We make construction kits for technology teaching and sell them to schools through education dealers. Teachers now ask for a self-driving robot kit: mecanum wheels, a lidar and a computer, so that a class can map a maze and drive through it.

1. Volume is 1,000 kits a year. It sells as a middle-priced kit: cost matters, but it must survive years of rebuilding.
2. It drives forwards, sideways and diagonally, and turns on the spot, on flat indoor floors. It reaches at least 0.4 m/s with the battery at its nominal voltage.
3. It maps all round, with nothing of its own in the view, out to 12 m. Our maze walls are 200 mm high and the corridors 600 mm wide.
4. Our course software runs on a Raspberry Pi 4 B: 85 x 56 mm, four 2.7 mm holes on 58 x 49 mm, 5 V. Its USB and network sockets must stay within reach on the finished robot.
5. It runs for 1.5 hours on one charge at an average draw of 15 W. The supply is 11.1 V, to suit our chargers. A pupil can change the battery without tools.
6. Finished, it fits a storage compartment 160 mm wide, 210 mm long and 210 mm high.
7. It weighs no more than 1.5 kg, so that a pupil can lift it with one hand.
8. Pupils build it with ordinary hand tools, without soldering, and can take the frame apart and build it again.
9. Accessories from our other kits plug in with 4 mm pins on a 10 mm grid. The front, rear and sides of the chassis must take them.
10. Pupils will hold a wheel still while it is driven. That must not burn out a motor.
11. One switch cuts all battery power.

**Design reasoning**

**What the maze and the classroom ask**

I take a mass of 1.35 kg, or 13.2 N. That is 3.3 N on each wheel, and 6.6 N when an uneven floor leaves the robot on two diagonal wheels. For drag from rollers and floor joints I allow 15% of the weight: 2 N in all, 0.5 N at each wheel, or 0.015 N m at a 30 mm radius.

**1. The lidar goes on top, but below the wall tops**

A lidar on the electronics deck would scan at 114 mm, while the computer's USB sockets beside it reach 123 mm and would hide the rear. On a frame above the electronics it scans at 171 mm: over everything on the robot and under the 200 mm walls. That gives three levels: a drive chassis from 10 to 80 mm above the floor, an open electronics bay, and a top frame at 130 to 140 mm.

Lidars of this class begin to measure at about 0.2 m. In a 600 mm corridor the robot can therefore stray 100 mm from the middle before it loses the near wall.

**2. The frame is a construction set**

A folded sheet chassis has fewer pieces, but a class can build it only one way. I use 10 x 10 mm ABS beams with holes at 10 mm pitch, which also take the accessory pins. Three lengths make every straight member: ten of 50 mm, two of 90 and four of 140. At 10,000 short beams a year, moulds suit them better than machining.

The beams push onto 8 mm pegs on zinc corner cubes. An M3 screw through each beam end threads into the peg, so repeated rebuilding wears metal threads and not plastic ones. Slits in the beam end let the screw close the socket on the peg.

**3. Hoops carry the lidar and guard the boards**

Straight posts would hold the top frame too. But the motor board reaches 46.5 mm from the centre line and the rails only 35 mm, so its edges would be exposed. Four half-ring hoops reach 70 mm and take the knocks. Each is two moulded quarter arcs on a steel joiner. Flats on the pegs turn the tapped holes into line with the arcs' screws.

The hoops stand on steel feet whose shanks pass through the rail. The foot's screw tightens steel on steel and only nips the ABS, so its preload does not creep away.

**4. Motors stand upright**

Gearbox, can and encoder in line measure 19.4 + 22 + 8 = 49 mm. Two such units back to back need 99 mm between the motor plates, where a 50 mm bay leaves 40, and the robot would grow from 145 to about 204 mm wide. Right-angle gearmotors with upright cans fit side by side with 1.2 mm between the gearboxes.

- Needed at each wheel: 0.015 N m, or 0.021 N m on a diagonal run, when only two wheels drive.
- Given: (0.2 - 0.05 A) x 12.3 mN m/A x 34 x 0.65 = 0.041 N m, rated at 0.04; 0.1 N m at the 0.43 A limit.
- Speed: on a diagonal, two wheels at full speed move the robot at only 1 / √2 of their tread speed. So 0.4 m/s asks for 0.57 m/s at the tread, or 180 rpm under load, and about 200 rpm with a tenth more for slip. Gears of 48:1 would leave about 151 rpm, and so only 0.33 m/s. I take 34:1, which gives 234 rpm free at 11.1 V. The diagonal run takes 0.13 A, which leaves about 204 rpm, or 0.64 / √2 = 0.45 m/s; driving forwards takes 0.11 A, which leaves about 213 rpm, or 0.67 m/s.
- Shaft: the wheel's middle is 37.5 mm from the gearbox face, and the rollers' contact wanders up to 9 mm further out. 3.3 N x 46.5 mm on a 4 mm shaft gives 24 MPa, and 49 MPa on two wheels.

An outer bearing would relieve the shaft but needs a frame outside the wheels. I accept the overhang, but its limit, given below, has to rise.

Each gearmotor sits on an ABS plate that is fixed to the lower rail. Two spigots in the rail's counterbores, with 0.1 mm of play, set the axle height. Two M3 screws in metal inserts draw the plate up.

The lidar is bought with its own motor and bearing, so its axis needs no sizing here.

**5. Nine rollers make the wheel round**

The wheels are 60 mm in diameter and 30 mm wide. The contact line of a 28.8 mm tread at 45 degrees covers 43 degrees of the wheel. Eight rollers, 45 degrees apart, would leave gaps of 2 degrees; nine overlap by 3.

Each roller is a soft TPE tread on a PP core, free on a 2 mm stainless pin. Two equal ABS rim halves trap the pins in blind pockets. The ears round the roller ends stop at 29 mm radius, 1 mm inside the rolling circle. A brass coupling with a 12 mm hexagon drives the moulded hub.

**6. Battery, boards and leads**

An 11.1 V, 2,200 mAh pack holds 24.4 Wh. It stands behind the front gearboxes in a cradle moulded on the floor panel, under a hook-and-loop strap. With its plug and the strap undone, it slides 16.5 mm back and leaves sideways through the 50 mm gap between the wheels.

The motor board sits 6 mm above a clear 3 mm acrylic deck, and the computer 15 mm above the board with its USB and network sockets to the rear. The board carries the main switch, a 5 A fuse, four motor bridges and a 5.17 V, 3 A converter. That covers 1.5 A for the computer and 0.5 A for the running lidar. The lidar's 1.5 A at start, with the computer and 0.04 A for the encoders, makes 3.04 A and overloads the converter. A larger one must be chosen, and starting both together is to be tested. The main switch, a 5 A toggle, stands on the board's right edge. Its lever ends 62 mm from the centre line, within a finger's reach between the hoops and inside their 70 mm.

A held motor takes at most 0.43² x 17 ohm = 3.1 W. The controller switches it off after 0.3 s without encoder pulses, and a resettable fuse backs this up. The lidar's cable is tied in a hank beside the top frame, below the scan plane.

**Making**

- Beams, arcs, panels, lidar mount, motor plates, rims and hubs: moulded ABS, with slides for the beams' sockets and side holes. The arcs' radial holes are drilled, because no slide runs askew.
- Corner and tee cubes: die-cast zinc, drafted, then drilled, tapped and chromed.
- Joiners and hoop feet: turned steel with a milled flat.
- Couplings: turned from brass hexagon bar.
- Roller cores: sawn PP tube, with the treads moulded over them. Pins: cut and chamfered wire.
- Deck: laser-cut, so that its outline needs no mould.
- Motor board: FR4, delivered soldered.
- Bought: gearmotors, lidar and adapter, computer, battery, connectors, main switch, standoffs and screws.

**Assembly and service**

1. Build the front and rear squares round their end panels.
2. Fit the inserts (done at the works) and gearmotors to the plates, and the plates to the lower rails.
3. Screw the hoop feet to the upper rails, then bolt the deck to these rails on the bench, where a socket reaches the nuts.
4. Trap the floor between the lower rails and join the squares with all four rails.
5. Fit the motor board, its leads and the computer.
6. Build the top frame with the lidar, and fit it with the hoops.
7. Close the rollers between the rim halves. Fit couplings and wheels so that the top rollers form an X seen from above.
8. Slide in the battery, strap it and plug it in.

One screw releases a wheel. The computer's screws need an angled key once the top frame is on.

**Check against the brief**

1. 1,000 a year at a middle price: processes chosen for it; not costed. Years of rebuilding: missed by the wheel shafts, see the first weak spot; open for the rim, motor and lidar screws, whose threads in plastic hubs, gearboxes and lidar base will wear: metal inserts are to be worked out.
2. Movement in all directions: to be tested. Speed at 11.1 V: met forwards by calculation, 0.67 m/s. Not shown on a diagonal: of 0.45 m/s a tenth of slip leaves 0.41, before the voltage lost in bridge and fuse. It is to be measured, and the 34:1 gear made faster if it falls short.
3. Clear view under 200 mm walls: met close by, 171 mm. At 12 m a tilt of 0.14 degrees lifts the scan over them, so the tilt of frame and lidar must be worked out, and shims provided if needed. Range of 12 m: the lidar's rating, to be tested.
4. Computer and its sockets: met, with posts on 58 x 49 mm and 5.17 V, save that the lidar's start needs the larger converter; the sockets open to the rear at 107 to 123 mm, between chassis (80) and top frame (130).
5. Running time: 24.4 / 15 = 1.6 h, met with a new pack. But 1.5 h takes 22.5 Wh, so a pack that has lost 8% misses it: a larger pack and its cradle must be found, and an aged one is to be tested. Battery change without tools: met.
6. Size: met, 145 mm wide, 170 long over the wheels and 181 high. The loose leads stay within the compartment.
7. Mass: 1.35 kg by estimate; to be weighed.
8. Hand tools, no soldering: met, with the inserts fitted, the board soldered and the leads made up at the works. Rebuilding the frame: met, as its screws all turn in metal threads.
9. Accessory pins: they enter the 4.2 and 4.6 mm holes, except where the robot's own screws and feet fill them or a wheel stands in front. With 0.2 and 0.6 mm of play a plain 4 mm pin is not gripped, so the holes must be fitted to your pins, whose form and tolerance I still have to ask for; how firmly the pins hold is to be tested.
10. Held wheel: protected three ways; to be tested.
11. One switch: met by the motor board's circuit, where the main switch feeds the bridges and the converter; its lever is reached from the right, between the hoops.

Weak spots, of which I accept all but the first:

- About 47 N on one wheel bends its shaft (47 x 46.5 mm gives some 350 MPa). The robot must not be dropped or leant on. Pupils who rebuild it for years will lean on it, so the shaft must be thicker: at 6 mm it bends only at 47 x (6/4)³ = 159 N, but gearbox, motor plate and coupling must fit it and bear that load too. A right-angle gearmotor of this size with such a shaft has still to be found, and the plate, its screws and the coupling worked out for it. Whether this is enough for a leaning pupil is to be tested.
- There is no suspension, so a wheel can lift on a poor floor and the robot then drifts.
- The wheels may lean by up to an estimated 1.5 degrees under load.
- The four motor plugs are alike and can be swapped.

The model that follows still has the 4 mm shafts, the 2,200 mAh pack and the 3 A converter; it is not to be released until they are put right.

design.py (build123d, millimetres) builds the pieces and their assembly, and ends with product, the parts list, where each made piece names the folder of its shop programs. Its other words: bodies: what moves as one, the first standing still; joins: how the copies of a body hold; joints: a tree, each at 0 in the pose drawn; rolls: how it runs on the floor; cables: drawn only; order: each copy with the way it comes from, and how far; show: about six seconds of the product at work; along: threaded on before the wire is fixed; yearly: how many are made in a year; spec: the ratings, loads, sizes and flows of such a product; drives: what moves each axis. Part 1 of 2:

FILE: design.py
"""Mecanum lidar teaching robot: a frame of 10 mm construction beams on four driven wheels. The green front faces -y."""

from functools import cache
from itertools import accumulate
from math import atan2, cos, degrees, radians, sin, sqrt, tan

from build123d import *


# Construction system
GRID = 10
HALF = GRID / 2
DRAFT = 1
BEAM_DRAFT, BEAM_EDGE = 0.6, 0.8
SHORT_BEAM, LONG_BEAM, RAIL = 50, 90, 140
FACE_HOLE, FACE_MOUTH = 4.6, 5.8
SIDE_HOLE, SIDE_MOUTH, SIDE_MOUTH_DEPTH = 4.2, 6.2, 1.5
SOCKET_MOUTH, SOCKET_END, SOCKET_DEPTH, SOCKET_LEAD = 6.05, 5.85, 8.2, 0.4
SLIT, SLIT_LENGTH = 1, 7.5
MARK, MARK_DEPTH, MARK_AT = 2.4, 0.3, 10.3
M3, M3_CLEAR, M3_HEAD, M3_SINK = 3, 3.4, 6.72, 6.8  # an ISO 10642 M3 head and its seat
M25, M25_CLEAR = 2.5, 2.7
ARC_RADIUS, ARC_HOLES, ARC_HOLE, ARC_MOUTH = 30, (33, 45, 57), 3.8, 5.6
ARC_CORE, ARC_CORE_DEPTH, ARC_CORE_SHIFT = 3.2, 12.8, 1.1
ARC_STEP, DRILL_POINT = 1.2, 118  # the radial holes are step-drilled, as no slide runs askew
PEG_ROOT, PEG_TIP, PEG_LENGTH, PEG_FILLET = 5.9, 5.6, 8, 0.35
CUBE_DRAFT, CUBE_EDGE, CUBE_CORNER = 1.4, 0.3, 0.5
CUBE_CORE, CUBE_CORE_PITCH, CUBE_CORE_DEPTH = 2, 6.2, 5  # lightening holes under a beam's end
JOINER_D, JOINER_CHAMFER = 5.75, 0.3
# A flat on each peg that enters an arc keeps its tapped hole within 2.5 degrees of the arc's screw.
KEY_FLAT, KEY_PLAY, KEY_RAMP = 2, 0.05, 0.8
SPIGOT_D, SPIGOT_LENGTH, LEAD = 6.1, 1.3, 0.3  # what centres a piece in a beam's counterbore, 0.1 of play
# A foot's shank runs through the rail and its screw tightens on the shank's end, steel on steel: the ABS is only nipped, and no preload creeps away.
FOOT_SHANK_D, FOOT_COLLAR, FOOT_NIP = 4.1, 1.1, 0.04
FOOT_SHANK, FOOT_LENGTH = GRID - 2 * SIDE_MOUTH_DEPTH - 2 * FOOT_NIP, PEG_LENGTH + SIDE_MOUTH_DEPTH
FOOT_THREAD, FOOT_HOLE, M25_CORE = 7, 8.5, 2.05

# Chassis
BAY = SHORT_BEAM
POST_X = (BAY + GRID) / 2
CLEARANCE = 10
LOW_Z = CLEARANCE + HALF
HIGH_Z = LOW_Z + BAY + GRID
MID_Z = (LOW_Z + HIGH_Z) / 2
FRONT_Y = -70
REAR_Y = FRONT_Y + RAIL + GRID
RAIL_Y = (FRONT_Y + REAR_Y) / 2
HOOP_X, HOOP_Y, HOOP_Z = POST_X + HALF, (LONG_BEAM + GRID) / 2, HIGH_Z + ARC_RADIUS
TOP_Z = HOOP_Z + ARC_RADIUS

# Panels
TRAY_FACE, TRAY_WALL, TRAY_FILLET, TRAY_PLAY = 2.5, 2, 0.6, 0.2
STUD_D, STUD_LENGTH = 4, 3.5
PANEL_HOLE, PANEL_MOUTH = 4.2, 5.4
FLOOR_LENGTH, MOUNT_LENGTH, MOUNT_DROP, MOUNT_PAD = 70, 50, 2.5, 7
MOUNT_DRAW = 0.3  # the lidar's screws spring the mount up by this, and so clamp the beams between lidar and studs with about 170 N
FLOOR_STUDS, MOUNT_STUDS, PANEL_STUDS = (-20, 0, 20), (-20, 0, 20), (-10, 10)
PLATE_WIDTH, PLATE_HEIGHT, PLATE_THICK = 30, 50, 5
PLATE_RELIEF = 0.5  # each side, clear of the frame screws' tips
PLATE_X, PLATE_Y, PLATE_Z = BAY / 2 - PLATE_THICK, 50, CLEARANCE + PLATE_HEIGHT / 2
PLATE_BOLTS = (40, 50)
PLATE_SHAFT_HOLE, PLATE_POCKET, PLATE_POCKET_DEPTH = 4.8, 4.6, 3
INSERT_D, INSERT_HOLE, INSERT_LENGTH, INSERT_BOSS, INSERT_BOSS_HEIGHT = 4, 3.8, 6, 7.6, 2  # M3 heat-set insert, whose knurl melts into the hole
PLATE_WASHER, FOOT_WASHER = (9, 0.8), (6, 0.5)  # ISO 7093 M3 and ISO 7089 M2.5, captive on their screws
PLATE_SCREW, FOOT_SCREW = 18, 6  # at 0.3 N m a plate screw's washer presses on the rail with 15 MPa

# Gearmotors
AXLE_Y, WHEEL_RADIUS = 55, 30
MOTOR_X, MOTOR_Y = 10.3, 51
GEARBOX_WIDTH, GEARBOX_BOTTOM, GEARBOX_TOP = 29, 19, 59
CAN_D, CAN_FLATS, CAN_TOP, CAP_TOP = 20, 15.4, 81, 89
SHAFT_D, SHAFT_PLAY, SHAFT_FLAT, SHAFT_FROM, SHAFT_TO = 4, 0.03, 1.5, 6, 50
GEARBOX_HOLES = [(40, 55), (50, 55), (60, 55), (60, 25), (40, 25)]
GEARBOX_SCREWS = {-1: [(40, 55), (60, 25)], 1: [(50, 55), (60, 25)]}
GEARBOX_THREAD = 8

# Wheels, about their own axis with z = 0 in the middle
WHEEL_X, RIM_FACE = 57.5, 15
ROLLERS, ROLLER_ANGLE, ROLLER_ORBIT = 9, 45, 24
TREAD_HALF, TREAD_END = 14.4, 4.1
CORE_HALF, CORE_D, CORE_BORE = 14.6, 5.3, 2.3
PIN_D, PIN_LENGTH, PIN_PLAY, PIN_END_PLAY = 2, 34, 0.05, 0.2
PIN_GRIP = 0.03  # each side of a pocket nips the pin, so that a roller stands while the other rim is put on
DOWEL_D, DOWEL_LENGTH, DOWEL_PLAY, DOWEL_TURN = 2.5, 5.5, 0.1, 40  # they bring the two rims in line before the pins meet their pockets
EAR_AT, EAR_ORBIT, EAR_RADIUS, EAR_ROOT, EAR_ROOT_RADIUS = 15, 22.6, 4.5, 16.5, 3.5
EAR_Z = EAR_AT * cos(radians(ROLLER_ANGLE))
EAR_CLEARANCE, EAR_CROWN = 1, 10  # an ear's crest stays inside the rolling circle, off the floor as tread, play and frame give
FLANGE_RADIUS, FLANGE_EDGE, RELIEF_FROM, RELIEF_HALF = 21.5, 3, 18.6, 5.2
DRUM_INSIDE, DRUM_OUTSIDE, WEB = 15.2, 17.1, 2
HUB_RADIUS, HUB_WALL, HUB_SEAT, HUB_FLOOR = 15, 1.5, 9, 1.8
HUB_RING, HUB_EYE = 9.4, 6.6
SPOKES, SPOKE, SPOKE_FORK, SPOKE_SPREAD, SPOKE_DROP = 6, 1.1, 7.5, 14, 0.6
HEX, HEX_PLAY, SLEEVE = 12, 0.15, 15.4  # standard 12 mm wheel hexagon
HUB_SCREWS, HUB_SCREW_RADIUS, HUB_BOSS, HUB_PILOT, HUB_CLEAR = 3, 11.5, 5, 1.7, 2.4
COUPLING_LENGTH, COUPLING_HEX, COUPLING_D, COUPLING_CHAMFER = 28, 12, 11, 0.5
COUPLING_BORE, COUPLING_THREAD, COUPLING_HOLE, SET_SCREW_AT = 13, 8, 9.5, 4
# name: (side, end, turn of the wheel on its axle)
WHEELS = {"front left": (1, -1, 28), "front right": (-1, -1, 4), "rear left": (1, 1, 13), "rear right": (-1, 1, 0)}

# Electronics bay
DECK_Z, DECK_THICK = HIGH_Z + HALF, 3
FLANGE_NUT = 5
DECK_HALF, DECK_LOBE, DECK_CORNER = POST_X + HALF, 5, 2
DECK_BOLTS = [(x, y) for x in (-POST_X, POST_X) for y in (-20, 20)]
PI_LENGTH, PI_WIDTH, PI_THICK, PI_EDGE, PI_HOLES = 85, 56, 1.5, 3.5, (58, 49)  # Raspberry Pi 4 B
STACK_X, STACK_FRONT = 43, -31
STACK_REAR = STACK_FRONT + PI_HOLES[0]
PI_POSTS = [(x, y) for x in (STACK_X - PI_HOLES[1], STACK_X) for y in (STACK_FRONT, STACK_REAR)]
NUT_POSTS = [(-STACK_X, y) for y in (STACK_FRONT, STACK_REAR)]
STACK_POSTS = PI_POSTS + NUT_POSTS
LOW_STANDOFF, TALL_STANDOFF, STANDOFF_HEX, STANDOFF_STUD, STANDOFF_THREAD = 6, 15, 4.7, 6, 4.5
BOARD_HALF, BOARD_FRONT, BOARD_REAR, BOARD_THICK, BOARD_CORNER = STACK_X + PI_EDGE, STACK_FRONT - PI_EDGE, 40.5, 1.6, 3
BOARD_Z = DECK_Z + DECK_THICK + LOW_STANDOFF
BOARD_TOP = BOARD_Z + BOARD_THICK
PI_Z = BOARD_TOP + TALL_STANDOFF
PI_TOP = PI_Z + PI_THICK
MOTOR_SOCKETS = {"front right": (-30, -24), "rear right": (-14.5, -24), "front left": (14.5, -24), "rear left": (30, -24)}
# JST plugs: (pitch, length beyond the outer poles, depth, height of the socket, height with the plug in)
PH, XH, POLES = (2, 3.9, 4.5, 6, 8.5), (2.5, 4.9, 5.8, 7, 9.8), 6
PH_PITCH, XH_PITCH, PLUG_HEIGHT, HOST_HEIGHT = PH[0], XH[0], PH[-1], XH[-1]
HOST_SOCKET, BATTERY_SOCKET = (-14.5, 35), (-30, 35)
XT30_PITCH, XT30_HOLE = 5, 1.8
MAIN_SWITCH, SWITCH_BODY, SWITCH_PITCH, SWITCH_HOLE = (5 - BOARD_HALF, -8), (10, 13, 8), 4.7, 1.8  # flush with the board's edge, its lever outside
PLUG_GRIP = 0.04  # by which a plug is wider than its socket
# on the computer's board, from its corner: (x, y, length, width, height)
CHIPS = {"processor": (29.25, 32.5, 15, 15, 2.4), "memory": (45, 32.5, 10, 14, 1.2), "usb": (59, 24, 8, 8, 1)}
HEADER_AT, HEADER_PITCH, HEADER_BODY, HEADER_PLUG_HEIGHT = (32.5, 52.5), 2.54, 2.5, 12
KEY_PIN = 4  # the header's spare 5 V pin is clipped and its hole in the plug is blanked: turned or shifted, the plug does not go on
SMALL_PARTS = [(12, 42, 10.5, 13, 1.6), (10, 12, 5, 5, 0.9), (17, 13, 3, 3, 1.5), (6, 14, 3, 3, 1.5), (59, 38, 6, 6, 0.9), (61, 11, 3, 3, 1.2)]
SINK_HEIGHT = 6

# Lidar
LIDAR_Z = TOP_Z + HALF
LIDAR_BASE_D, LIDAR_BASE_HEIGHT, LIDAR_GAP = 75, 18.5, 1
LIDAR_HEAD_D, LIDAR_HEAD_HEIGHT, LIDAR_SHOULDER = 72.5, 21.5, 11.5
LIDAR_SPINDLE, LIDAR_SPINDLE_LENGTH, LIDAR_THREAD = 20, 10, 4
LIDAR_HOLES = [(x, y) for x in (-18, 18) for y in (-18, 18)]
WINDOW_Z, WINDOW_WIDTH, WINDOW_HEIGHT, BEZEL, WINDOW_TURN = 11.5, 59, 13, 2, -56
BEZEL_DEPTH, BEZEL_LAND = 2, 0.6
PORT_Y, PORT_WIDTH, PORT_FLOOR, LENS_D, LENS_LENGTH = 17, 18, 8, 6.5, 10
LIDAR_CABLE_Z = 6
ADAPTER, ADAPTER_Y, ADAPTER_PORTS = (24, 30, 12), 3, 8.5
LIDAR_PLUG_Y, LIDAR_POLES, JACK_Y, JACK_D, JACK_DEPTH, JACK_GRIP = -5, 5, 9, 3.5, 9, (6, 14)  # JST XH, and a 3.5 x 1.35 supply jack

# Battery
BATTERY, BATTERY_Y = (55, 28, 41), -16.5  # three 9 x 40 x 50 cells and their protection board
STRAP_WIDTH, STRAP_THICK = 10, 1
CRADLE_WALL, CRADLE_HEIGHT, CRADLE_RETURN, CRADLE_FROM, CRADLE_PLAY = 2.4, 12, 7.5, 8, 0.3
CRADLE_SIDE, CRADLE_FRONT = BATTERY[0] / 2 + CRADLE_PLAY, BATTERY_Y - BATTERY[1] / 2 - CRADLE_PLAY
LAND_MARGIN, SHUT_OFF = 0.2, 5  # the land under each end of the cradle, and the lean of the parting line round it
STRAP_SLOTS = [BATTERY_Y + side * (BATTERY[1] + STRAP_THICK) / 2 for side in (-1, 1)]
FLOOR_TOP = LOW_Z + HALF

BASE = (Align.CENTER, Align.CENTER, Align.MIN)
HANG = (Align.CENTER, Align.CENTER, Align.MAX)


def lean(depth, angle=DRAFT):
    return depth * tan(radians(angle))


def steps(length):
    """Grid places along a length, from end to end."""
    return [GRID * (k + 0.5) - length / 2 for k in range(round(length / GRID))]


def turned(points):
    """A solid of revolution about z through (radius, z) points."""
    with BuildPart() as solid:
        with BuildSketch(Plane.XZ):
            Polygon(*points, align=None)
        revolve(axis=Axis.Z)
    return solid.part


def hexagon(flats, turn=30):
    """A hexagon with a flat toward +x, or a corner if turn is 0."""
    with BuildSketch() as sketch:
        RegularPolygon(flats / 2, 6, major_radius=False, rotation=turn)
    return sketch.sketch


# ---------------------------------------------------------------- beams and arcs
def beam_section():
    inset = HALF - lean(HALF, BEAM_DRAFT)
    with BuildSketch() as section:
        Polygon((HALF, 0), (inset, HALF), (-inset, HALF), (-HALF, 0), (-inset, -HALF), (inset, -HALF), align=None)
        fillet([v for v in section.vertices() if abs(v.Y) > 1], BEAM_EDGE)
    return section.sketch


@cache
def end_socket():
    """The room for a peg with the two clamping slits: mouth at the origin, running along +x."""
    bore = turned([(0, 0), (SOCKET_MOUTH / 2 + SOCKET_LEAD, 0), (SOCKET_MOUTH / 2, SOCKET_LEAD), (SOCKET_END / 2, SOCKET_DEPTH), (0, SOCKET_DEPTH)])
    with BuildPart() as room:
        with Locations(Plane.YZ):
            add(bore)
        Box(SLIT_LENGTH, GRID + 4, SLIT, align=(Align.MIN, Align.CENTER, Align.CENTER))
    return room.part


@cache
def keyed_socket():
    """An arc's socket: a flat under the screw's head, with a ramp at its mouth, turns the peg into line."""
    socket, flat = end_socket(), KEY_FLAT + KEY_PLAY
    ramp = flat + lean(SOCKET_DEPTH - KEY_RAMP)
    with BuildPart() as room:
        add(socket)
        with BuildSketch(Plane.XZ):
            Polygon((0, ramp + KEY_RAMP / 2), (KEY_RAMP, ramp), (SOCKET_DEPTH, flat), (SOCKET_DEPTH, HALF), (0, HALF), align=None)
        extrude(amount=HALF, both=True, mode=Mode.SUBTRACT)
    return room.part


@cache
def screw_seat():
    sink = (M3_SINK - M3_CLEAR) / 2
    return turned([(0, -HALF), (M3_CLEAR / 2, -HALF), (M3_CLEAR / 2, HALF - sink), (M3_SINK / 2, HALF), (0, HALF)])


def sunk_hole(d, mouth, half):
    """A hole along z, narrowest in the middle, with a countersink at each end."""
    wide = d / 2 + lean(half, BEAM_DRAFT)
    neck = half - (mouth / 2 - wide)
    return turned([(0, -half), (mouth / 2, -half), (wide, -neck), (d / 2, 0), (wide, neck), (mouth / 2, half), (0, half)])


def side_hole():
    """Half of a counterbored hole along z, from a beam's middle out through its side."""
    floor = HALF - SIDE_MOUTH_DEPTH
    return turned([(0, 0), (SIDE_HOLE / 2, 0), (SIDE_HOLE / 2 + lean(floor, BEAM_DRAFT), floor), (SIDE_MOUTH / 2, floor), (SIDE_MOUTH / 2, HALF + 1), (0, HALF + 1)])


def beam_ends(length):
    return [Pos(-length / 2, 0, 0), Pos(length / 2, 0, 0) * Rot(0, 0, 180)]


def beam_sides(length, side):
    return [Pos(x, 0, 0) * Rot(-90 * side, 0, 0) for x in steps(length)[1:-1]]


@cache
def beam(length):
    """A beam along x; the heads of its two end screws lie in the +z face."""
    section, socket, seat = beam_section(), end_socket(), screw_seat()
    through, across = sunk_hole(FACE_HOLE, FACE_MOUTH, HALF), side_hole()
    with BuildPart() as part:
        with BuildSketch(Plane.YZ):
            add(section)
        extrude(amount=length / 2, both=True)
        with Locations(*[(x, 0, 0) for x in steps(length)[1:-1]]):
            add(through, mode=Mode.SUBTRACT)
        for side in (1, -1):
            with Locations(*beam_sides(length, side)):
                add(across, mode=Mode.SUBTRACT)
        with Locations(*beam_ends(length)):
            add(socket, mode=Mode.SUBTRACT)
            with Locations((HALF, 0, 0)):
                add(seat, mode=Mode.SUBTRACT)
            with Locations((MARK_AT, MARK, HALF)):
                Cylinder(MARK / 2, MARK_DEPTH, align=HANG, mode=Mode.SUBTRACT)
    return part.part


def make_short_beam():
    return beam(SHORT_BEAM)


def make_long_beam():
    return beam(LONG_BEAM)


def make_rail():
    return beam(RAIL)


ARC_ENDS = [Pos(ARC_RADIUS, 0, 0) * Rot(0, 0, 90), Pos(0, ARC_RADIUS, 0)]
ARC_SIDES = [Rot(0, 0, angle) * Pos(ARC_RADIUS, 0, 0) * Rot(0, 90, 0) for angle in ARC_HOLES]


def arc_cores():
    """Pins that carry each socket on into the bend."""
    pin = turned([(0, 0), (ARC_CORE / 2, 0), (ARC_CORE / 2 - lean(ARC_CORE_DEPTH), ARC_CORE_DEPTH), (0, ARC_CORE_DEPTH)])
    return [end * Pos(0, side * ARC_CORE_SHIFT, 0) * Rot(0, 90, 0) * pin for end, side in zip(ARC_ENDS, (1, -1))]


@cache
def arc_moulding():
    """A quarter ring from +x to +y."""
    section, socket, seat = beam_section(), keyed_socket(), screw_seat()
    through, cores = sunk_hole(ARC_HOLE, ARC_MOUTH, HALF), arc_cores()
    with BuildPart() as part:
        with BuildSketch(Plane.XZ):
            with Locations((ARC_RADIUS, 0)):
                add(section)
        revolve(axis=Axis.Z, revolution_arc=90)
        with Locations(*[Rot(0, 0, angle) * Pos(ARC_RADIUS, 0, 0) for angle in ARC_HOLES]):
            add(through, mode=Mode.SUBTRACT)
        with Locations(*ARC_ENDS):
            add(socket, mode=Mode.SUBTRACT)
            with Locations((HALF, 0, 0)):
                add(seat, mode=Mode.SUBTRACT)
        add(cores, mode=Mode.SUBTRACT)
        with Locations((ARC_RADIUS - 0.5, MARK_AT + 0.5, HALF), (MARK_AT + 0.5, ARC_RADIUS - 0.5, HALF)):
            Cylinder(MARK / 2, MARK_DEPTH, align=HANG, mode=Mode.SUBTRACT)
    return part.part


def make_arc():
    moulding, step = arc_moulding(), HALF - ARC_STEP
    throat = step - (SIDE_MOUTH - SIDE_HOLE) / 2 / tan(radians(DRILL_POINT / 2))
    radial = turned([(0, -HALF - 1), (SIDE_HOLE / 2, -HALF - 1), (SIDE_HOLE / 2, throat), (SIDE_MOUTH / 2, step), (SIDE_MOUTH / 2, HALF + 1), (0, HALF + 1)])
    with BuildPart() as part:
        add(moulding)
        with Locations(*ARC_SIDES):
            add(radial, mode=Mode.SUBTRACT)
    return part.part


# ---------------------------------------------------------------- cubes and joiners
X, Y, Z = Vector(1, 0, 0), Vector(0, 1, 0), Vector(0, 0, 1)
# each peg: (the way it points, the axis of its tapped hole)
CUBE_PEGS = {"Corner cube A": [(X, Z), (Y, Z), (Z, X)], "Corner cube B": [(X, Z), (Y, Z), (Z, Y)], "Tee cube": [(-X, Y), (X, Z), (Z, Y)]}


def cube_casting(kind):
    tip, root = HALF + PEG_LENGTH, PEG_ROOT / 2 + PEG_FILLET
    peg = turned([(0, HALF - 1), (root, HALF - 1), (root, HALF - 0.1), (PEG_ROOT / 2, HALF - 0.1 + PEG_FILLET), (PEG_TIP / 2, tip - 0.4), (PEG_TIP / 2 - 0.4, tip), (0, tip)])
    with BuildPart() as part:
        with BuildSketch() as plan:
            Rectangle(GRID, GRID)
            chamfer(plan.vertices(), CUBE_CORNER)
        extrude(amount=HALF, both=True, taper=CUBE_DRAFT)
        chamfer([e for e in part.edges() if abs(e.center().Z) > HALF - 1], CUBE_EDGE)
        with Locations(*[Plane(origin=(0, 0, 0), z_dir=way) for way, _ in CUBE_PEGS[kind]]):
            add(peg)
        if kind == "Tee cube":  # the flat of the peg that takes an arc
            with Locations((HALF - lean(KEY_FLAT, CUBE_DRAFT), 0, -KEY_FLAT)):
                Box(GRID, GRID, HALF, align=(Align.MIN, Align.CENTER, Align.MAX), mode=Mode.SUBTRACT)
        with Locations((0, 0, HALF)):
            with GridLocations(CUBE_CORE_PITCH, CUBE_CORE_PITCH, 2, 2):
                Cone(CUBE_CORE / 2 - lean(CUBE_CORE_DEPTH, 2.6), CUBE_CORE / 2, CUBE_CORE_DEPTH, align=HANG, mode=Mode.SUBTRACT)
    return part.part


def cube(kind):
    casting = cube_casting(kind)
    with BuildPart() as part:
        add(casting)
        with Locations(*[Plane(origin=way * GRID, z_dir=hole) for way, hole in CUBE_PEGS[kind]]):
            Cylinder(M3 / 2, GRID, mode=Mode.SUBTRACT)
    return part.part


def make_corner_cube_a():
    return cube("Corner cube A")


def make_corner_cube_b():
    return cube("Corner cube B")


def make_tee_cube():
    return cube("Tee cube")


def make_arc_joiner():
    """Its flat faces +y."""
    with BuildPart() as part:
        Cylinder(JOINER_D / 2, 2 * PEG_LENGTH)
        chamfer(part.edges().filter_by(GeomType.CIRCLE), JOINER_CHAMFER)
        with Locations((0, KEY_FLAT, 0)):
            Box(GRID, GRID, 2 * PEG_LENGTH, align=(Align.CENTER, Align.MIN, Align.CENTER), mode=Mode.SUBTRACT)
        with Locations((0, 0, -HALF), (0, 0, HALF)):
            Cylinder(M3 / 2, GRID, rotation=(90, 0, 0), mode=Mode.SUBTRACT)
    return part.part


def make_hoop_foot():
    """Its collar stands in a rail's counterbore at z = 0, with the shank below it. The flat faces +y; a gripper holds it there while the screw is driven."""
    shank, collar, peg = FOOT_SHANK_D / 2, SPIGOT_D / 2, JOINER_D / 2
    blank = turned([(0, -FOOT_SHANK), (shank - LEAD / 2, -FOOT_SHANK), (shank, LEAD / 2 - FOOT_SHANK), (shank, 0), (collar - LEAD / 2, 0), (collar, LEAD / 2),
                    (collar, FOOT_COLLAR), (peg, SIDE_MOUTH_DEPTH), (peg, FOOT_LENGTH - JOINER_CHAMFER), (peg - JOINER_CHAMFER, FOOT_LENGTH), (0, FOOT_LENGTH)])
    with BuildPart() as part:
        add(blank)
        with Locations((0, KEY_FLAT, SIDE_MOUTH_DEPTH)):
            Box(GRID, GRID, PEG_LENGTH, align=(Align.CENTER, Align.MIN, Align.MIN), mode=Mode.SUBTRACT)
        with Locations((0, 0, -FOOT_SHANK)):
            Cylinder(M25 / 2, FOOT_THREAD, align=BASE, mode=Mode.SUBTRACT)
            Cylinder(M25_CORE / 2, FOOT_HOLE, align=BASE, mode=Mode.SUBTRACT)
        with Locations((0, 0, SIDE_MOUTH_DEPTH + HALF)):
            Cylinder(M3 / 2, GRID, rotation=(90, 0, 0), mode=Mode.SUBTRACT)
    return part.part


# ---------------------------------------------------------------- panels
def grid_holes(width, length):
    """Holes on the grid, with one more in the middle of each square."""
    return [(x, y) for x in steps(width) for y in steps(length)] + [(x, y) for x in steps(width - GRID) for y in steps(length - GRID)]


def tray_room(length, drop=0):
    with BuildPart() as room:
        with BuildSketch(Plane.XY.offset(-HALF)):
            RectangleRounded(BAY - 2 * TRAY_WALL, length - 2 * TRAY_WALL, 1)
        extrude(amount=GRID - TRAY_FACE - drop, taper=DRAFT)
        fillet(room.faces().sort_by(Axis.Z)[-1].edges(), TRAY_FILLET)
    return room.part


def tray(length, side_studs, end_studs=(), drop=0):
    """A panel one grid step deep, closed at +z, with studs on its edges that enter the beams' holes."""
    room = tray_room(length, drop)
    stud = turned([(0, -1), (STUD_D / 2, -1), (STUD_D / 2, STUD_LENGTH - 0.4), (STUD_D / 2 - 0.4, STUD_LENGTH), (0, STUD_LENGTH)])
    places = [Plane(origin=(s * BAY / 2, y, 0), z_dir=X * s) for s in (1, -1) for y in side_studs]
    places += [Plane(origin=(x, s * length / 2, 0), z_dir=Y * s) for s in (1, -1) for x in end_studs]
    with BuildPart() as part:
        with BuildSketch() as plan:
            RectangleRounded(BAY - TRAY_PLAY, length - TRAY_PLAY, 0.8)
        extrude(amount=HALF - drop, taper=BEAM_DRAFT)
        extrude(plan.sketch, amount=-HALF, taper=BEAM_DRAFT)
        with Locations(*places):
            add(stud)
        add(room, mode=Mode.SUBTRACT)
    return part.part


def make_end_panel():
    blank = tray(BAY, PANEL_STUDS, PANEL_STUDS)
    with BuildPart() as part:
        add(blank)
        with Locations(*[(x, y, HALF) for x, y in grid_holes(BAY, BAY)]):
            CounterSinkHole(PANEL_HOLE / 2, PANEL_MOUTH / 2, TRAY_FACE + 0.1, 90)
    return part.part


def cradle():
    """Half the plan of the wall round the battery's front corners, which stops it sideways."""
    side, front = CRADLE_SIDE, CRADLE_FRONT
    with BuildSketch() as plan:
        Polygon((CRADLE_FROM, front), (CRADLE_FROM, front - CRADLE_WALL), (side + CRADLE_WALL, front - CRADLE_WALL), (side + CRADLE_WALL, front + CRADLE_RETURN),
                (side, front + CRADLE_RETURN), (side, front), align=None)
        fillet(plan.vertices(), 0.8)
    return plan.sketch


def cradle_land():
    """The patch of side wall under one end of the cradle, seen along x. The parting line climbs round it, from the studs' level to the floor's face."""
    front, rear, foot = CRADLE_FRONT - CRADLE_WALL - LAND_MARGIN, CRADLE_FRONT + CRADLE_RETURN + LAND_MARGIN, lean(HALF, SHUT_OFF)
    with BuildSketch() as patch:
        Polygon((front - foot, 0), (rear + foot, 0), (rear, HALF), (front, HALF), align=None)
    return patch.sketch


def cradle_roots():
    """The cradle's fillets, as far as it stands on the floor's face at z = 0."""
    wall = cradle()
    with BuildPart() as roots:
        Box(2 * BAY, 2 * FLOOR_LENGTH, TRAY_FILLET, align=HANG)
        extrude(wall, amount=CRADLE_HEIGHT, dir=Z, taper=DRAFT)
        fillet(roots.faces().filter_by(Plane.XY).sort_by(Axis.Z)[1].inner_wires()[0].edges(), TRAY_FILLET)
        Box(BAY - 2 * TRAY_PLAY, FLOOR_LENGTH, CRADLE_HEIGHT, align=BASE, mode=Mode.INTERSECT)
        mirror(about=Plane.YZ)
    return roots.part


def make_floor():
    blank, wall, land, roots = tray(FLOOR_LENGTH, FLOOR_STUDS), cradle(), cradle_land(), cradle_roots()
    edge = (BAY - TRAY_PLAY) / 2
    with BuildPart() as lands:  # they carry the draft of the wall's lower half on up to the cradle
        with BuildSketch(Plane.XZ):
            Polygon((edge - TRAY_WALL / 2, 0), (edge, 0), (edge + lean(HALF, BEAM_DRAFT), HALF), (edge - TRAY_WALL / 2, HALF), align=None)
        extrude(amount=FLOOR_LENGTH)
        with BuildSketch(Plane.YZ):
            add(land)
        extrude(amount=BAY, mode=Mode.INTERSECT)
        mirror(about=Plane.YZ)
    holes = [(x, y) for x, y in grid_holes(BAY, FLOOR_LENGTH) if y > STRAP_SLOTS[0] + HALF and (abs(x) > STRAP_WIDTH or abs(y - STRAP_SLOTS[1]) > HALF)]
    with BuildPart() as part:
        add(blank)
        add(lands.part)
        with Locations(*[(x, y, HALF) for x, y in holes]):
            CounterSinkHole(PANEL_HOLE / 2, PANEL_MOUTH / 2, TRAY_FACE + 0.1, 90)
        with BuildSketch(Plane.XY.offset(HALF)):  # slots for the battery strap
            with Locations(*[(0, y) for y in STRAP_SLOTS]):
                RectangleRounded(STRAP_WIDTH + 1, 2 * STRAP_THICK, 0.4)
        extrude(amount=-TRAY_FACE, mode=Mode.SUBTRACT)
        with BuildSketch(Plane.XY.offset(HALF)):  # the cradle, whose ends lie on the rails
            add(wall)
            mirror(about=Plane.YZ)
        extrude(amount=CRADLE_HEIGHT, taper=DRAFT)
        with Locations((0, 0, HALF)):
            add(roots)
    return part.part


def spigot(root=0):
    """Enters a beam's counterbore along z; root is how far it reaches back into its own piece."""
    return turned([(0, -root), (SPIGOT_D / 2, -root), (SPIGOT_D / 2, SPIGOT_LENGTH - LEAD), (SPIGOT_D / 2 - LEAD, SPIGOT_LENGTH), (0, SPIGOT_LENGTH)])


def make_lidar_mount():
    """Its face lies below the beams, and four pads rise toward the lidar's tapped holes. Each stud bears by a collar in the beam's counterbore."""
    blank, collar, pad = tray(MOUNT_LENGTH, MOUNT_STUDS, drop=MOUNT_DROP), spigot(TRAY_WALL / 2), MOUNT_DROP - MOUNT_DRAW
    with BuildPart() as part:
        add(blank)
        with Locations(*[Plane(origin=(s * BAY / 2, y, 0), z_dir=X * s) for s in (1, -1) for y in MOUNT_STUDS]):
            add(collar)
        with Locations(*[(x, y, HALF - MOUNT_DRAW) for x, y in LIDAR_HOLES]):
            Cone(MOUNT_PAD / 2 + lean(pad, 5), MOUNT_PAD / 2, pad, align=HANG)
            Cone(M3_CLEAR / 2, M3_CLEAR / 2 + lean(GRID / 2), pad + TRAY_FACE + 0.1, align=HANG, mode=Mode.SUBTRACT)
    return part.part


PLATE_SHAFT = (AXLE_Y - PLATE_Y, WHEEL_RADIUS - PLATE_Z)
PLATE_POCKETS = [(x, y) for x in steps(PLATE_WIDTH - GRID) for y in steps(PLATE_HEIGHT - GRID) if (x, y) != PLATE_SHAFT]


@cache
def make_motor_plate_a():
    """Outer face toward +z. Two hollow spigots seat in the rail's counterbores: they carry the load and set the axle's height to 0.1."""
    half, deep = PLATE_THICK / 2, PLATE_THICK + INSERT_BOSS_HEIGHT
    taper = lean(deep / 2, BEAM_DRAFT)
    hole, shaft_hole, peg = sunk_hole(PANEL_HOLE, PANEL_MOUTH, half), sunk_hole(PLATE_SHAFT_HOLE, PANEL_MOUTH, half), spigot()
    bolts = [(y - PLATE_Y, LOW_Z - PLATE_Z) for y in PLATE_BOLTS]
    with BuildPart() as part:
        with BuildSketch():
            RectangleRounded(PLATE_WIDTH - 2 * PLATE_RELIEF, PLATE_HEIGHT, 1.5)
        extrude(amount=half, both=True, taper=DRAFT)
        with Locations(*[(x, y) for x in steps(PLATE_WIDTH) for y in steps(PLATE_HEIGHT) if (x, y) not in bolts]):
            add(hole, mode=Mode.SUBTRACT)
        with Locations(PLATE_SHAFT):
            add(shaft_hole, mode=Mode.SUBTRACT)
        with Locations(*[(x, y, -half) for x, y in PLATE_POCKETS]):  # cored from behind
            Cone(PLATE_POCKET / 2, PLATE_POCKET / 2 - lean(PLATE_POCKET_DEPTH), PLATE_POCKET_DEPTH, align=BASE, mode=Mode.SUBTRACT)
        with Locations(*[(x, y, -half) for x, y in bolts]):
            Cone(INSERT_BOSS / 2 - lean(INSERT_BOSS_HEIGHT), INSERT_BOSS / 2, INSERT_BOSS_HEIGHT, align=HANG)
        with Locations(*[(x, y, half) for x, y in bolts]):
            add(peg)
            Cone(INSERT_HOLE / 2 + taper, INSERT_HOLE / 2 - taper, deep, align=HANG, mode=Mode.SUBTRACT)
            Cylinder(M3_CLEAR / 2, SPIGOT_LENGTH, align=BASE, mode=Mode.SUBTRACT)
    return part.part


def make_motor_plate_b():
    other = make_motor_plate_a()
    with BuildPart() as part:
        add(other)
        mirror(about=Plane.YZ, mode=Mode.REPLACE)
    return part.part


def make_deck():
    with BuildPart() as part:
        with BuildSketch() as plan:
            with Locations((0, (STACK_FRONT + STACK_REAR) / 2)):
                Rectangle(2 * DECK_HALF, STACK_REAR - STACK_FRONT)
            with Locations((0, STACK_FRONT), (0, STACK_REAR)):
                SlotCenterToCenter(2 * STACK_X, 2 * DECK_LOBE)
            fillet([v for v in plan.vertices() if abs(abs(v.X) - DECK_HALF) < 0.01], DECK_CORNER)
            with Locations(*STACK_POSTS):
                Circle(M25_CLEAR / 2, mode=Mode.SUBTRACT)
            with Locations(*DECK_BOLTS):
                Circle(M3_CLEAR / 2, mode=Mode.SUBTRACT)
        extrude(amount=DECK_THICK)
    return part.part


def make_motor_board():
    with BuildPart() as part:
        with BuildSketch():
            with Locations((0, (BOARD_FRONT + BOARD_REAR) / 2)):
                RectangleRounded(2 * BOARD_HALF, BOARD_REAR - BOARD_FRONT, BOARD_CORNER)
            with Locations(*STACK_POSTS):
                Circle(M25_CLEAR / 2, mode=Mode.SUBTRACT)
            with Locations(BATTERY_SOCKET):
                with GridLocations(XT30_PITCH, 0, 2, 1):
                    Circle(XT30_HOLE / 2, mode=Mode.SUBTRACT)
            with Locations(MAIN_SWITCH):
                with GridLocations(0, SWITCH_PITCH, 1, 3):
                    Circle(SWITCH_HOLE / 2, mode=Mode.SUBTRACT)
        extrude(amount=BOARD_THICK)
    return part.part


# ---------------------------------------------------------------- wheels
def slant(along, across):
    """(y, z) of a point given along a roller's axis and square to it."""
    c, s = cos(radians(ROLLER_ANGLE)), sin(radians(ROLLER_ANGLE))
    return along * s - across * c, along * c + across * s


def ear():
    """The dome that closes one end of a roller, running down into the flange. Its crest is blunted toward the floor."""
    face = Plane(origin=(0, *slant(EAR_AT, 0)), x_dir=X, z_dir=(0, *slant(1, 0)))
    with BuildPart() as part:
        with BuildSketch(face):
            with BuildLine():
                Polyline((EAR_ROOT - EAR_ROOT_RADIUS, 0), (EAR_ORBIT, 0), (EAR_ORBIT, EAR_RADIUS), (EAR_ROOT, EAR_ROOT_RADIUS))
                RadiusArc((EAR_ROOT, EAR_ROOT_RADIUS), (EAR_ROOT - EAR_ROOT_RADIUS, 0), -EAR_ROOT_RADIUS)
            make_face()
        revolve(axis=Axis(face.origin, X), revolution_arc=180)
        with Locations(Plane(origin=face.origin + X * EAR_ORBIT, x_dir=X, z_dir=-face.y_dir)):
            Sphere(EAR_RADIUS, arc_size3=90, align=None)
        with Locations((0, 0, EAR_Z)):
            Torus(WHEEL_RADIUS - EAR_CLEARANCE - EAR_CROWN, EAR_CROWN, rotation=(0, 0, 180), mode=Mode.INTERSECT)
    return part.part


def roller_relief():
    """Room in the flange for a roller's end, and the blind pocket for its pin, open toward the middle of the wheel and chamfered at its mouth."""
    half, tight, tip = PIN_D / 2 + PIN_PLAY, PIN_D / 2 - PIN_GRIP, PIN_LENGTH / 2 + PIN_END_PLAY
    corner, mouth, wide = slant(tip, -half), EAR_Z - 4, tight + LEAD
    flare = lean(corner[1] - mouth)
    with BuildPart() as slot:
        with BuildSketch(Plane.YZ.offset(ROLLER_ORBIT)):
            Polygon(slant(EAR_AT - 1, half), (corner[0] + flare, mouth), corner, slant(tip, half), align=None)
        extrude(amount=wide, both=True)
        with BuildSketch(Plane(origin=(ROLLER_ORBIT, 0, 0), x_dir=X, z_dir=(0, *slant(0, 1)))):
            Polygon((wide, 0), (wide, EAR_AT), (tight, EAR_AT + LEAD), (tight, tip), (-tight, tip), (-tight, EAR_AT + LEAD), (-wide, EAR_AT), (-wide, 0), align=None)
        extrude(amount=GRID, both=True, mode=Mode.INTERSECT)
        with BuildSketch():  # the outer corner is filled, so that the ear keeps its wall
            with Locations((ROLLER_ORBIT, corner[0])):
                Polygon((1.6, -0.8), (1.6, 0.4), (-0.05, 0.4), align=None)
        extrude(amount=RIM_FACE, mode=Mode.SUBTRACT)
    pocket = slot.part
    with BuildPart() as room:
        with BuildSketch(Plane.YZ.offset(RELIEF_FROM)):
            Polygon(slant(EAR_AT - RELIEF_HALF - 1, RELIEF_HALF), slant(EAR_AT, -1), slant(EAR_AT, RELIEF_HALF), align=None)
        extrude(amount=WHEEL_RADIUS - RELIEF_FROM)
        add(pocket)
    return room.part


def rim_bore():
    return turned([(0, WEB), (DRUM_INSIDE - lean(RIM_FACE - WEB, BEAM_DRAFT), WEB), (DRUM_INSIDE, RIM_FACE), (0, RIM_FACE)])


@cache
def make_rim_a():
    """Half a rim; two of one hand meet web to web at z = 0. The draft of the hub's sleeve gives it its play in the keyway."""
    dome, relief, bore, keyway = ear(), roller_relief(), rim_bore(), hexagon(SLEEVE)
    tip, eye = DOWEL_D / 2 - lean(DOWEL_LENGTH, BEAM_DRAFT), (DOWEL_D + DOWEL_PLAY) / 2
    dowel = turned([(0, 0), (DOWEL_D / 2, 0), (tip, 2 * LEAD - DOWEL_LENGTH), (tip - LEAD, -DOWEL_LENGTH), (0, -DOWEL_LENGTH)])
    dowel_hole = turned([(0, 0), (eye + LEAD, 0), (eye, LEAD), (eye, WEB), (0, WEB)])
    with BuildPart() as part:
        with BuildSketch(Plane.XZ) as profile:
            Polygon((0, 0), (DRUM_OUTSIDE - lean(EAR_Z), 0), (DRUM_OUTSIDE, EAR_Z), (FLANGE_RADIUS, EAR_Z),
                    (FLANGE_RADIUS - lean(RIM_FACE - EAR_Z, 5), RIM_FACE), (0, RIM_FACE), align=None)
            fillet(profile.vertices().group_by(Axis.Y)[-1].sort_by(Axis.X)[-1], FLANGE_EDGE)
        revolve(axis=Axis.Z)
        with PolarLocations(0, ROLLERS):
            add(dome)
        with PolarLocations(0, ROLLERS):
            add(relief, mode=Mode.SUBTRACT)
        add(bore, mode=Mode.SUBTRACT)
        with BuildSketch():
            add(keyway)
            with PolarLocations(HUB_SCREW_RADIUS, HUB_SCREWS):
                Circle(HUB_CLEAR / 2)
        extrude(amount=WEB, mode=Mode.SUBTRACT)
        with PolarLocations(HUB_SCREW_RADIUS, HUB_SCREWS, DOWEL_TURN):
            add(dowel)
        with PolarLocations(HUB_SCREW_RADIUS, HUB_SCREWS, -DOWEL_TURN):
            add(dowel_hole, mode=Mode.SUBTRACT)
    return part.part


def make_rim_b():
    other = make_rim_a()
    with BuildPart() as part:
        add(other)
        mirror(about=Plane.XZ, mode=Mode.REPLACE)
    return part.part


def make_hub():
    floor, inside = HUB_SEAT + HUB_FLOOR, HUB_RADIUS - HUB_WALL
    tip = Vector(inside + 0.6, 0).rotate(Axis.Z, SPOKE_SPREAD)
    fork = Vector(SPOKE_FORK, 0)
    sleeve, socket = hexagon(SLEEVE), hexagon(HEX + HEX_PLAY)
    with BuildSketch() as spoke:
        with Locations(((HUB_RING / 2 - 0.5 + SPOKE_FORK) / 2, 0)):
            Rectangle(SPOKE_FORK - HUB_RING / 2 + 1.5, 1.4 * SPOKE)
        for side in (1, -1):
            with Locations(Pos((fork.X + tip.X) / 2, side * tip.Y / 2) * Rot(0, 0, side * degrees(atan2(tip.Y, tip.X - fork.X)))):
                Rectangle((tip - fork).length, SPOKE)
    with BuildPart() as part:
        with BuildSketch(Plane.XZ):
            rise = lean(RIM_FACE - HUB_SEAT)
            Polygon((M3_CLEAR / 2, HUB_SEAT), (HUB_RADIUS, HUB_SEAT), (HUB_RADIUS - rise, RIM_FACE), (inside + rise, RIM_FACE), (inside, floor), (HUB_RING / 2, floor),
                    (HUB_RING / 2 - rise, RIM_FACE), (HUB_EYE / 2 + rise, RIM_FACE), (HUB_EYE / 2, floor), (M3_CLEAR / 2, floor), align=None)
        revolve(axis=Axis.Z)
        with Locations((0, 0, floor)):
            with PolarLocations(0, SPOKES, start_angle=180 / SPOKES):
                add(Solid.extrude_taper(spoke.face(), (0, 0, RIM_FACE - SPOKE_DROP - floor), DRAFT))
        with BuildSketch(Plane.XY.offset(HUB_SEAT)):
            add(sleeve)
        extrude(amount=-(HUB_SEAT + WEB - 0.2), taper=BEAM_DRAFT)
        with BuildSketch(Plane.XY.offset(HUB_SEAT)):
            add(socket)
        extrude(amount=-(HUB_SEAT + WEB), taper=-BEAM_DRAFT, mode=Mode.SUBTRACT)
        with Locations((0, 0, WEB)):
            with PolarLocations(HUB_SCREW_RADIUS, HUB_SCREWS):
                Cone(HUB_BOSS / 2 - lean(HUB_SEAT - WEB), HUB_BOSS / 2, HUB_SEAT - WEB, align=BASE)
                Cylinder(HUB_PILOT / 2, floor - WEB, align=BASE, mode=Mode.SUBTRACT)
                with Locations((0, 0, HUB_SEAT - WEB)):
                    Cylinder(M3 / 2, HUB_FLOOR, align=BASE, mode=Mode.SUBTRACT)
    return part.part


def make_roller_pin():
    with BuildPart() as part:
        Cylinder(PIN_D / 2, PIN_LENGTH)
        chamfer(part.edges().filter_by(GeomType.CIRCLE), LEAD)
    return part.part


def make_roller_core():
    with BuildPart() as part:
        Cylinder(CORE_D / 2, 2 * CORE_HALF)
        Cylinder(CORE_BORE / 2, 2 * CORE_HALF, mode=Mode.SUBTRACT)
    return part.part


def make_roller_tread():
    """The barrel keeps the wheel's outline round."""
    with BuildPart() as part:
        with BuildSketch(Plane.XZ):
            with BuildLine():
                ThreePointArc((TREAD_END, -TREAD_HALF), (WHEEL_RADIUS - ROLLER_ORBIT, 0), (TREAD_END, TREAD_HALF))
                Polyline((TREAD_END, TREAD_HALF), (0, TREAD_HALF), (0, -TREAD_HALF), (TREAD_END, -TREAD_HALF))
            make_face()
        revolve(axis=Axis.Z)
        Cylinder(CORE_D / 2, 2 * CORE_HALF, mode=Mode.SUBTRACT)
    return part.part


def make_coupling():
    """Shaft end at z = 0; the set screw enters from +x."""
    bar, neck, edge = hexagon(HEX, 0), COUPLING_LENGTH - COUPLING_HEX, COUPLING_CHAMFER
    corner = HEX / sqrt(3) + 0.2
    outline = turned([(0, 0), (COUPLING_D / 2 - edge, 0), (COUPLING_D / 2, edge), (COUPLING_D / 2, neck), (corner, neck),
                      (corner, COUPLING_LENGTH - (corner - HEX / 2 + edge)), (HEX / 2 - edge, COUPLING_LENGTH), (0, COUPLING_LENGTH)])
    with BuildPart() as part:
        extrude(bar, amount=COUPLING_LENGTH)
        add(outline, mode=Mode.INTERSECT)
        Cylinder(SHAFT_D / 2, COUPLING_BORE, align=BASE, mode=Mode.SUBTRACT)
        Cone(SHAFT_D / 2 + 0.3, SHAFT_D / 2, 0.3, align=BASE, mode=Mode.SUBTRACT)
        with Locations((0, 0, COUPLING_LENGTH)):
            Hole(M3 / 2, COUPLING_THREAD)
            Hole(M25 / 2, COUPLING_HOLE)
        with Locations(Plane(origin=(0, 0, SET_SCREW_AT), z_dir=X)):
            Cylinder(M3 / 2, HEX, align=BASE, mode=Mode.SUBTRACT)
    return part.part


# ---------------------------------------------------------------- gearmotor, bought
@cache
def make_gearbox_a():
    """Drawn for the +x side of the rear axle, in the chassis' own x, y and z."""
    thick = 2 * (PLATE_X - MOTOR_X)
    with BuildPart() as part:
        with BuildSketch(Plane.YZ.offset(PLATE_X)):
            with Locations((PLATE_Y, (GEARBOX_BOTTOM + GEARBOX_TOP) / 2)):
                RectangleRounded(GEARBOX_WIDTH, GEARBOX_TOP - GEARBOX_BOTTOM, 3)
        extrude(amount=-thick)
        chamfer(part.faces().sort_by(Axis.X)[0].edges(), 1)
        with Locations(Plane.YZ.offset(PLATE_X)):
            with Locations(*GEARBOX_HOLES):
                Hole(M3 / 2, GEARBOX_THREAD)
            with Locations((AXLE_Y, WHEEL_RADIUS)):
                Hole(SHAFT_D / 2, PLATE_X - SHAFT_FROM)
    return part.part


def make_gearbox_b():
    other = make_gearbox_a()
    with BuildPart() as part:
        add(other)
        mirror(about=Plane.XZ, mode=Mode.REPLACE)
    return part.part


def flatted(d, flats):
    with BuildSketch() as sketch:
        Circle(d / 2)
        Rectangle(flats, d, mode=Mode.INTERSECT)
    return sketch.sketch


def make_motor():
    with BuildPart() as part:
        extrude(flatted(CAN_D, CAN_FLATS), amount=CAN_TOP - GEARBOX_TOP)
        fillet(part.edges().filter_by(Axis.Z), 1)
        with Locations((0, CAN_D / 2, 16), (0, -CAN_D / 2, 16)):
            Box(4, 1, 2, mode=Mode.SUBTRACT)
        with Locations((0, 0, CAN_TOP - GEARBOX_TOP)):  # notches of the tabs that are staked over the end bell
            with Locations(*[Rot(0, 0, end * 90 + side * 35) * Pos(CAN_D / 2, 0) for end in (-1, 1) for side in (-1, 1)]):
                Box(0.8, 2, 1, align=HANG, mode=Mode.SUBTRACT)
    return part.part


def make_encoder():
    """The cap over magnet ring and Hall sensors; its six wires leave on the +x side."""
    with BuildPart() as part:
        extrude(flatted(CAN_D + 0.6, CAN_FLATS + 0.6), amount=CAP_TOP - CAN_TOP)
        fillet(part.edges().filter_by(Axis.Z), 1.5)
        fillet(part.faces().sort_by(Axis.Z)[-1].edges(), 0.8)
        with Locations((CAN_FLATS / 2 - 1.7, 0, CAP_TOP - CAN_TOP)):
            Box(1.6, 8, 1, align=HANG, mode=Mode.SUBTRACT)
    return part.part


def make_output_shaft():
    """4 mm D shaft, with its flat toward +x."""
    with BuildPart() as part:
        Cylinder((SHAFT_D - SHAFT_PLAY) / 2, SHAFT_TO - SHAFT_FROM, align=BASE)
        chamfer(part.edges().sort_by(Axis.Z)[-1], 0.3)
        with Locations((SHAFT_FLAT + 1, 0, BAY / 2 + 1 - SHAFT_FROM)):
            Box(2, SHAFT_D, SHAFT_TO, align=BASE, mode=Mode.SUBTRACT)
    return part.part


# ---------------------------------------------------------------- lidar, bought
def make_lidar_base():
    with BuildPart() as part:
        Cylinder(LIDAR_BASE_D / 2, LIDAR_BASE_HEIGHT, align=BASE)
        fillet(part.edges().sort_by(Axis.Z)[0], 1.2)
        chamfer(part.edges().sort_by(Axis.Z)[-1], 0.5)
        with Locations((0, 0, LIDAR_BASE_HEIGHT)):
            Hole(LIDAR_SPINDLE / 2, LIDAR_SPINDLE_LENGTH)
        with Locations(*LIDAR_HOLES):
            Cylinder(M3 / 2, LIDAR_THREAD, align=BASE, mode=Mode.SUBTRACT)
        with Locations(Plane(origin=(3 - LIDAR_BASE_D / 2, 0, LIDAR_CABLE_Z), z_dir=-X)):
            Cone(4, 3, 7, align=BASE)
    return part.part


def lidar_dome(inset=0):
    with BuildPart() as part:
        Cylinder(LIDAR_HEAD_D / 2 - inset, LIDAR_HEAD_HEIGHT - inset, align=BASE)
        fillet(part.edges().sort_by(Axis.Z)[-1], LIDAR_SHOULDER - inset)
    return part.part


def lidar_window(inset, depth):
    """The skin of the head, so deep, behind a slot that faces +x."""
    outer, inner = lidar_dome(), lidar_dome(depth)
    with BuildPart() as part:
        with BuildSketch(Plane.YZ):
            with Locations((0, WINDOW_Z)):
                SlotOverall(WINDOW_WIDTH - 2 * inset, WINDOW_HEIGHT - 2 * inset)
        extrude(amount=LIDAR_HEAD_D)
        add(outer, mode=Mode.INTERSECT)
        add(inner, mode=Mode.SUBTRACT)
    return part.part


def make_lidar_head():
    dome, recess = lidar_dome(), lidar_window(0, BEZEL_DEPTH)
    with BuildPart() as part:
        add(dome)
        add(recess, mode=Mode.SUBTRACT)
        with BuildSketch(Plane.YZ.offset(PORT_FLOOR)):  # ports of the laser and of the receiver
            with Locations((-PORT_Y, WINDOW_Z), (PORT_Y, WINDOW_Z)):
                SlotOverall(PORT_WIDTH, WINDOW_HEIGHT - 2 * BEZEL - 1)
        extrude(amount=LIDAR_HEAD_D, mode=Mode.SUBTRACT)
        with BuildSketch(Plane.YZ.offset(PORT_FLOOR)):  # their lens barrels
            with Locations((-PORT_Y, WINDOW_Z), (PORT_Y, WINDOW_Z)):
                Circle(LENS_D / 2)
        extrude(amount=LENS_LENGTH)
        Cylinder(LIDAR_SPINDLE / 2 - 0.03, LIDAR_SPINDLE_LENGTH + LIDAR_GAP, align=HANG)
    return part.part


def make_lidar_bezel():
    """A ring round the window, stepped down toward the ports."""
    skin, step = lidar_window(0, BEZEL_DEPTH), lidar_window(BEZEL_LAND, BEZEL_DEPTH / 2)
    with BuildPart() as part:
        add(skin)
        add(step, mode=Mode.SUBTRACT)
        with BuildSketch(Plane.YZ):
            with Locations((0, WINDOW_Z)):
                SlotOverall(WINDOW_WIDTH - 2 * BEZEL, WINDOW_HEIGHT - 2 * BEZEL)
        extrude(amount=LIDAR_HEAD_D, mode=Mode.SUBTRACT)
    return part.part


# the adapter's sockets, facing -x
JACK_PORT = Plane(origin=(-ADAPTER[0] / 2, JACK_Y, -ADAPTER_PORTS), z_dir=-X).location
LIDAR_PORT = Plane(origin=(XH[3] - ADAPTER[0] / 2, LIDAR_PLUG_Y, -ADAPTER_PORTS), x_dir=Y, z_dir=-X).location


def make_lidar_adapter():
    mouth = jst_mouth(XH, LIDAR_POLES)
    with BuildPart() as part:
        Box(*ADAPTER, align=HANG)
        fillet(part.edges().filter_by(Axis.Z), 2)
        with Locations(JACK_PORT):
            Cylinder(JACK_D / 2, JACK_DEPTH, align=HANG, mode=Mode.SUBTRACT)
        with Locations(LIDAR_PORT):
            add(mouth, mode=Mode.SUBTRACT)
    return part.part

def make_supply_plug():
    with BuildPart() as part:
        Cylinder(JACK_GRIP[0] / 2, JACK_GRIP[1], align=BASE)
        chamfer(part.edges().sort_by(Axis.Z)[-1], 1)
        Cylinder((JACK_D + PLUG_GRIP) / 2, JACK_DEPTH, align=HANG)
    return part.part


# ---------------------------------------------------------------- computer, bought
def make_computer():
    """Raspberry Pi 4 B from its corner at the power socket, with its chips and its card."""
    with BuildPart() as part:
        with BuildSketch():
            RectangleRounded(PI_LENGTH, PI_WIDTH, 3, align=Align.MIN)
            with Locations((PI_EDGE, PI_EDGE)):
                with GridLocations(*PI_HOLES, 2, 2, align=Align.MIN):
                    Circle(M25_CLEAR / 2, mode=Mode.SUBTRACT)
        extrude(amount=PI_THICK)
        for x, y, length, width, height in (*CHIPS.values(), *SMALL_PARTS):
            with Locations((x, y, PI_THICK)):
                Box(length, width, height, align=BASE)
        with Locations((7, PI_WIDTH / 2, 0)):
            Box(13, 12, 1.4, align=HANG)
    return part.part


def socket_shell(length, width, height, mouths, depth):
    """A shell whose mouths, each (width, height, z), open toward +x at x = 0."""
    with BuildPart() as part:
        Box(length, width, height, align=(Align.MAX, Align.CENTER, Align.MIN))
        fillet(part.edges().filter_by(Axis.X), 0.5)
        for wide, high, z in mouths:
            with Locations((0, 0, z)):
                Box(2 * depth, wide, high, mode=Mode.SUBTRACT)
    return part.part


def make_usb_socket():
    shell = socket_shell(17.5, 14.5, 16, [(12, 4.5, 4), (12, 4.5, 12)], 9)  # two USB-A mouths
    with BuildPart() as part:
        add(shell)
        with Locations((-4, -3, 16), (-4, 3, 16)):
            Box(5, 2.4, 0.8, mode=Mode.SUBTRACT)
        with Locations(*[(-5, side * 14.5 / 2, z) for side in (-1, 1) for z in (4, 12)]):  # side springs
            Box(6, 0.8, 2, mode=Mode.SUBTRACT)
        with Locations(*[(-12.5, side * 14.5 / 2, 8) for side in (-1, 1)]):  # seam of the rear shield
            Box(0.4, 0.6, 16, mode=Mode.SUBTRACT)
    return part.part


def make_network_socket():
    return socket_shell(21.3, 16, 13.5, [(11.7, 8, 6.5)], 14)  # RJ45


def make_power_socket():
    return socket_shell(7.4, 9, 3.2, [(8.3, 2.5, 1.6)], 6)  # USB-C


def make_video_socket():
    shell = socket_shell(7.5, 6.5, 3, [(5.9, 2.3, 1.5)], 5)  # micro HDMI
    with BuildPart() as part:
        add(shell)
        with Locations((-2.5, -1.5, 3), (-2.5, 1.5, 3)):  # windows for the plug's catches
            Box(1.6, 1, 1, mode=Mode.SUBTRACT)
    return part.part


def make_audio_socket():
    with BuildPart() as part:
        Box(12.5, 7, 6, align=(Align.MAX, Align.CENTER, Align.MIN))
        with Locations(Plane(origin=(0, 0, 3), z_dir=X)):
            Cylinder(2.9, 2.5, align=BASE)
            Cylinder(1.75, 20, mode=Mode.SUBTRACT)
    return part.part


def make_ribbon_socket():
    with BuildPart() as part:
        Box(2.6, 21, 4.5, align=BASE)
        with GridLocations(0, 1, 1, 15):  # solder legs
            Box(4.6, 0.4, 0.8, align=BASE)
        with Locations((0, 0, 4.5)):
            Box(3.6, 22.4, 1, align=BASE)
            Box(0.6, 16.5, 5, mode=Mode.SUBTRACT)
    return part.part


def header_pin(number):
    """Where a pin stands from the header's middle; the even pins lie along the board's edge."""
    return ((number - 1) // 2 - 9.5) * HEADER_PITCH, (0.5 - number % 2) * HEADER_PITCH


def make_pin_header():
    with BuildPart() as part:
        Box(20 * HEADER_PITCH, 2 * HEADER_PITCH, HEADER_BODY, align=BASE)
        with Locations(*[header_pin(number) for number in range(1, 41) if number != KEY_PIN]):
            Box(0.64, 0.64, 8.5, align=BASE)
    return part.part


def make_header_plug():
    """Two rows of five with one hole blanked, on the first pins of the header."""
    with BuildPart() as part:
        with Locations((header_pin(5)[0], 0)):
            Box(5 * HEADER_PITCH, 2 * HEADER_PITCH, HEADER_PLUG_HEIGHT, align=BASE)
        with Locations(*[header_pin(number) for number in range(1, 11) if number != KEY_PIN]):
            Box(0.64 - PLUG_GRIP, 0.64 - PLUG_GRIP, 6.5, align=BASE, mode=Mode.SUBTRACT)
    return part.part


def make_usb_plug():
    with BuildPart() as part:
        Box(16, 15, 7.5, align=(Align.MIN, Align.CENTER, Align.CENTER))
        fillet(part.edges().filter_by(Axis.X), 2)
        Box(9, 12 + PLUG_GRIP, 4.5 + PLUG_GRIP, align=(Align.MAX, Align.CENTER, Align.CENTER))
    return part.part


def heat_sink(length, width, fins, rows):
    with BuildPart() as part:
        Box(length, width, 1.2, align=BASE)
        with GridLocations((length - 1.4) / max(rows - 1, 1), (width - 0.9) / (fins - 1), rows, fins):
            Box(1.4 if rows > 1 else length, 0.9, SINK_HEIGHT, align=BASE)
    return part.part


def make_processor_sink():
    return heat_sink(14, 14, 7, 5)


def make_memory_sink():
    return heat_sink(9, 14, 7, 4)


def make_usb_sink():
    return heat_sink(9, 9, 5, 1)


# ---------------------------------------------------------------- sockets, plugs, battery and hardware, bought
def jst_mouth(series, poles, grip=0):
    """The room in a socket, with the two grooves that let its plug in one way round only. As JST has it, they lie at +y when pole 1 is at -x."""
    pitch, ends, depth, height, _ = series
    span = pitch * (poles - 1)
    with BuildPart() as room:
        with BuildSketch(Plane.XY.offset(height)):
            Rectangle(span + ends - 1 + grip, depth - 1.5 + grip)
            with Locations((-span / 2, depth / 2 - 0.75), (span / 2, depth / 2 - 0.75)):
                Rectangle(1, 0.8)
        extrude(amount=1.5 - height)
    return room.part


def jst_socket(series, poles=POLES):
    (pitch, ends, depth, height, _), mouth = series, jst_mouth(series, poles)
    with BuildPart() as part:
        Box(pitch * (poles - 1) + ends, depth, height, align=BASE)
        add(mouth, mode=Mode.SUBTRACT)
    return part.part


def jst_plug(series, poles=POLES):
    (pitch, ends, depth, height, mated), nose = series, jst_mouth(series, poles, PLUG_GRIP)
    with BuildPart() as part:
        add(nose)
        with Locations((0, 0, height)):
            Box(pitch * (poles - 1) + ends, depth, mated - height, align=BASE)
    return part.part


def make_ph_socket():
    return jst_socket(PH)


def make_ph_plug():
    return jst_plug(PH)


def make_host_socket():
    return jst_socket(XH)


def make_host_plug():
    """Too wide and too deep for a motor's socket."""
    return jst_plug(XH)


def make_lidar_plug():
    return jst_plug(XH, LIDAR_POLES)
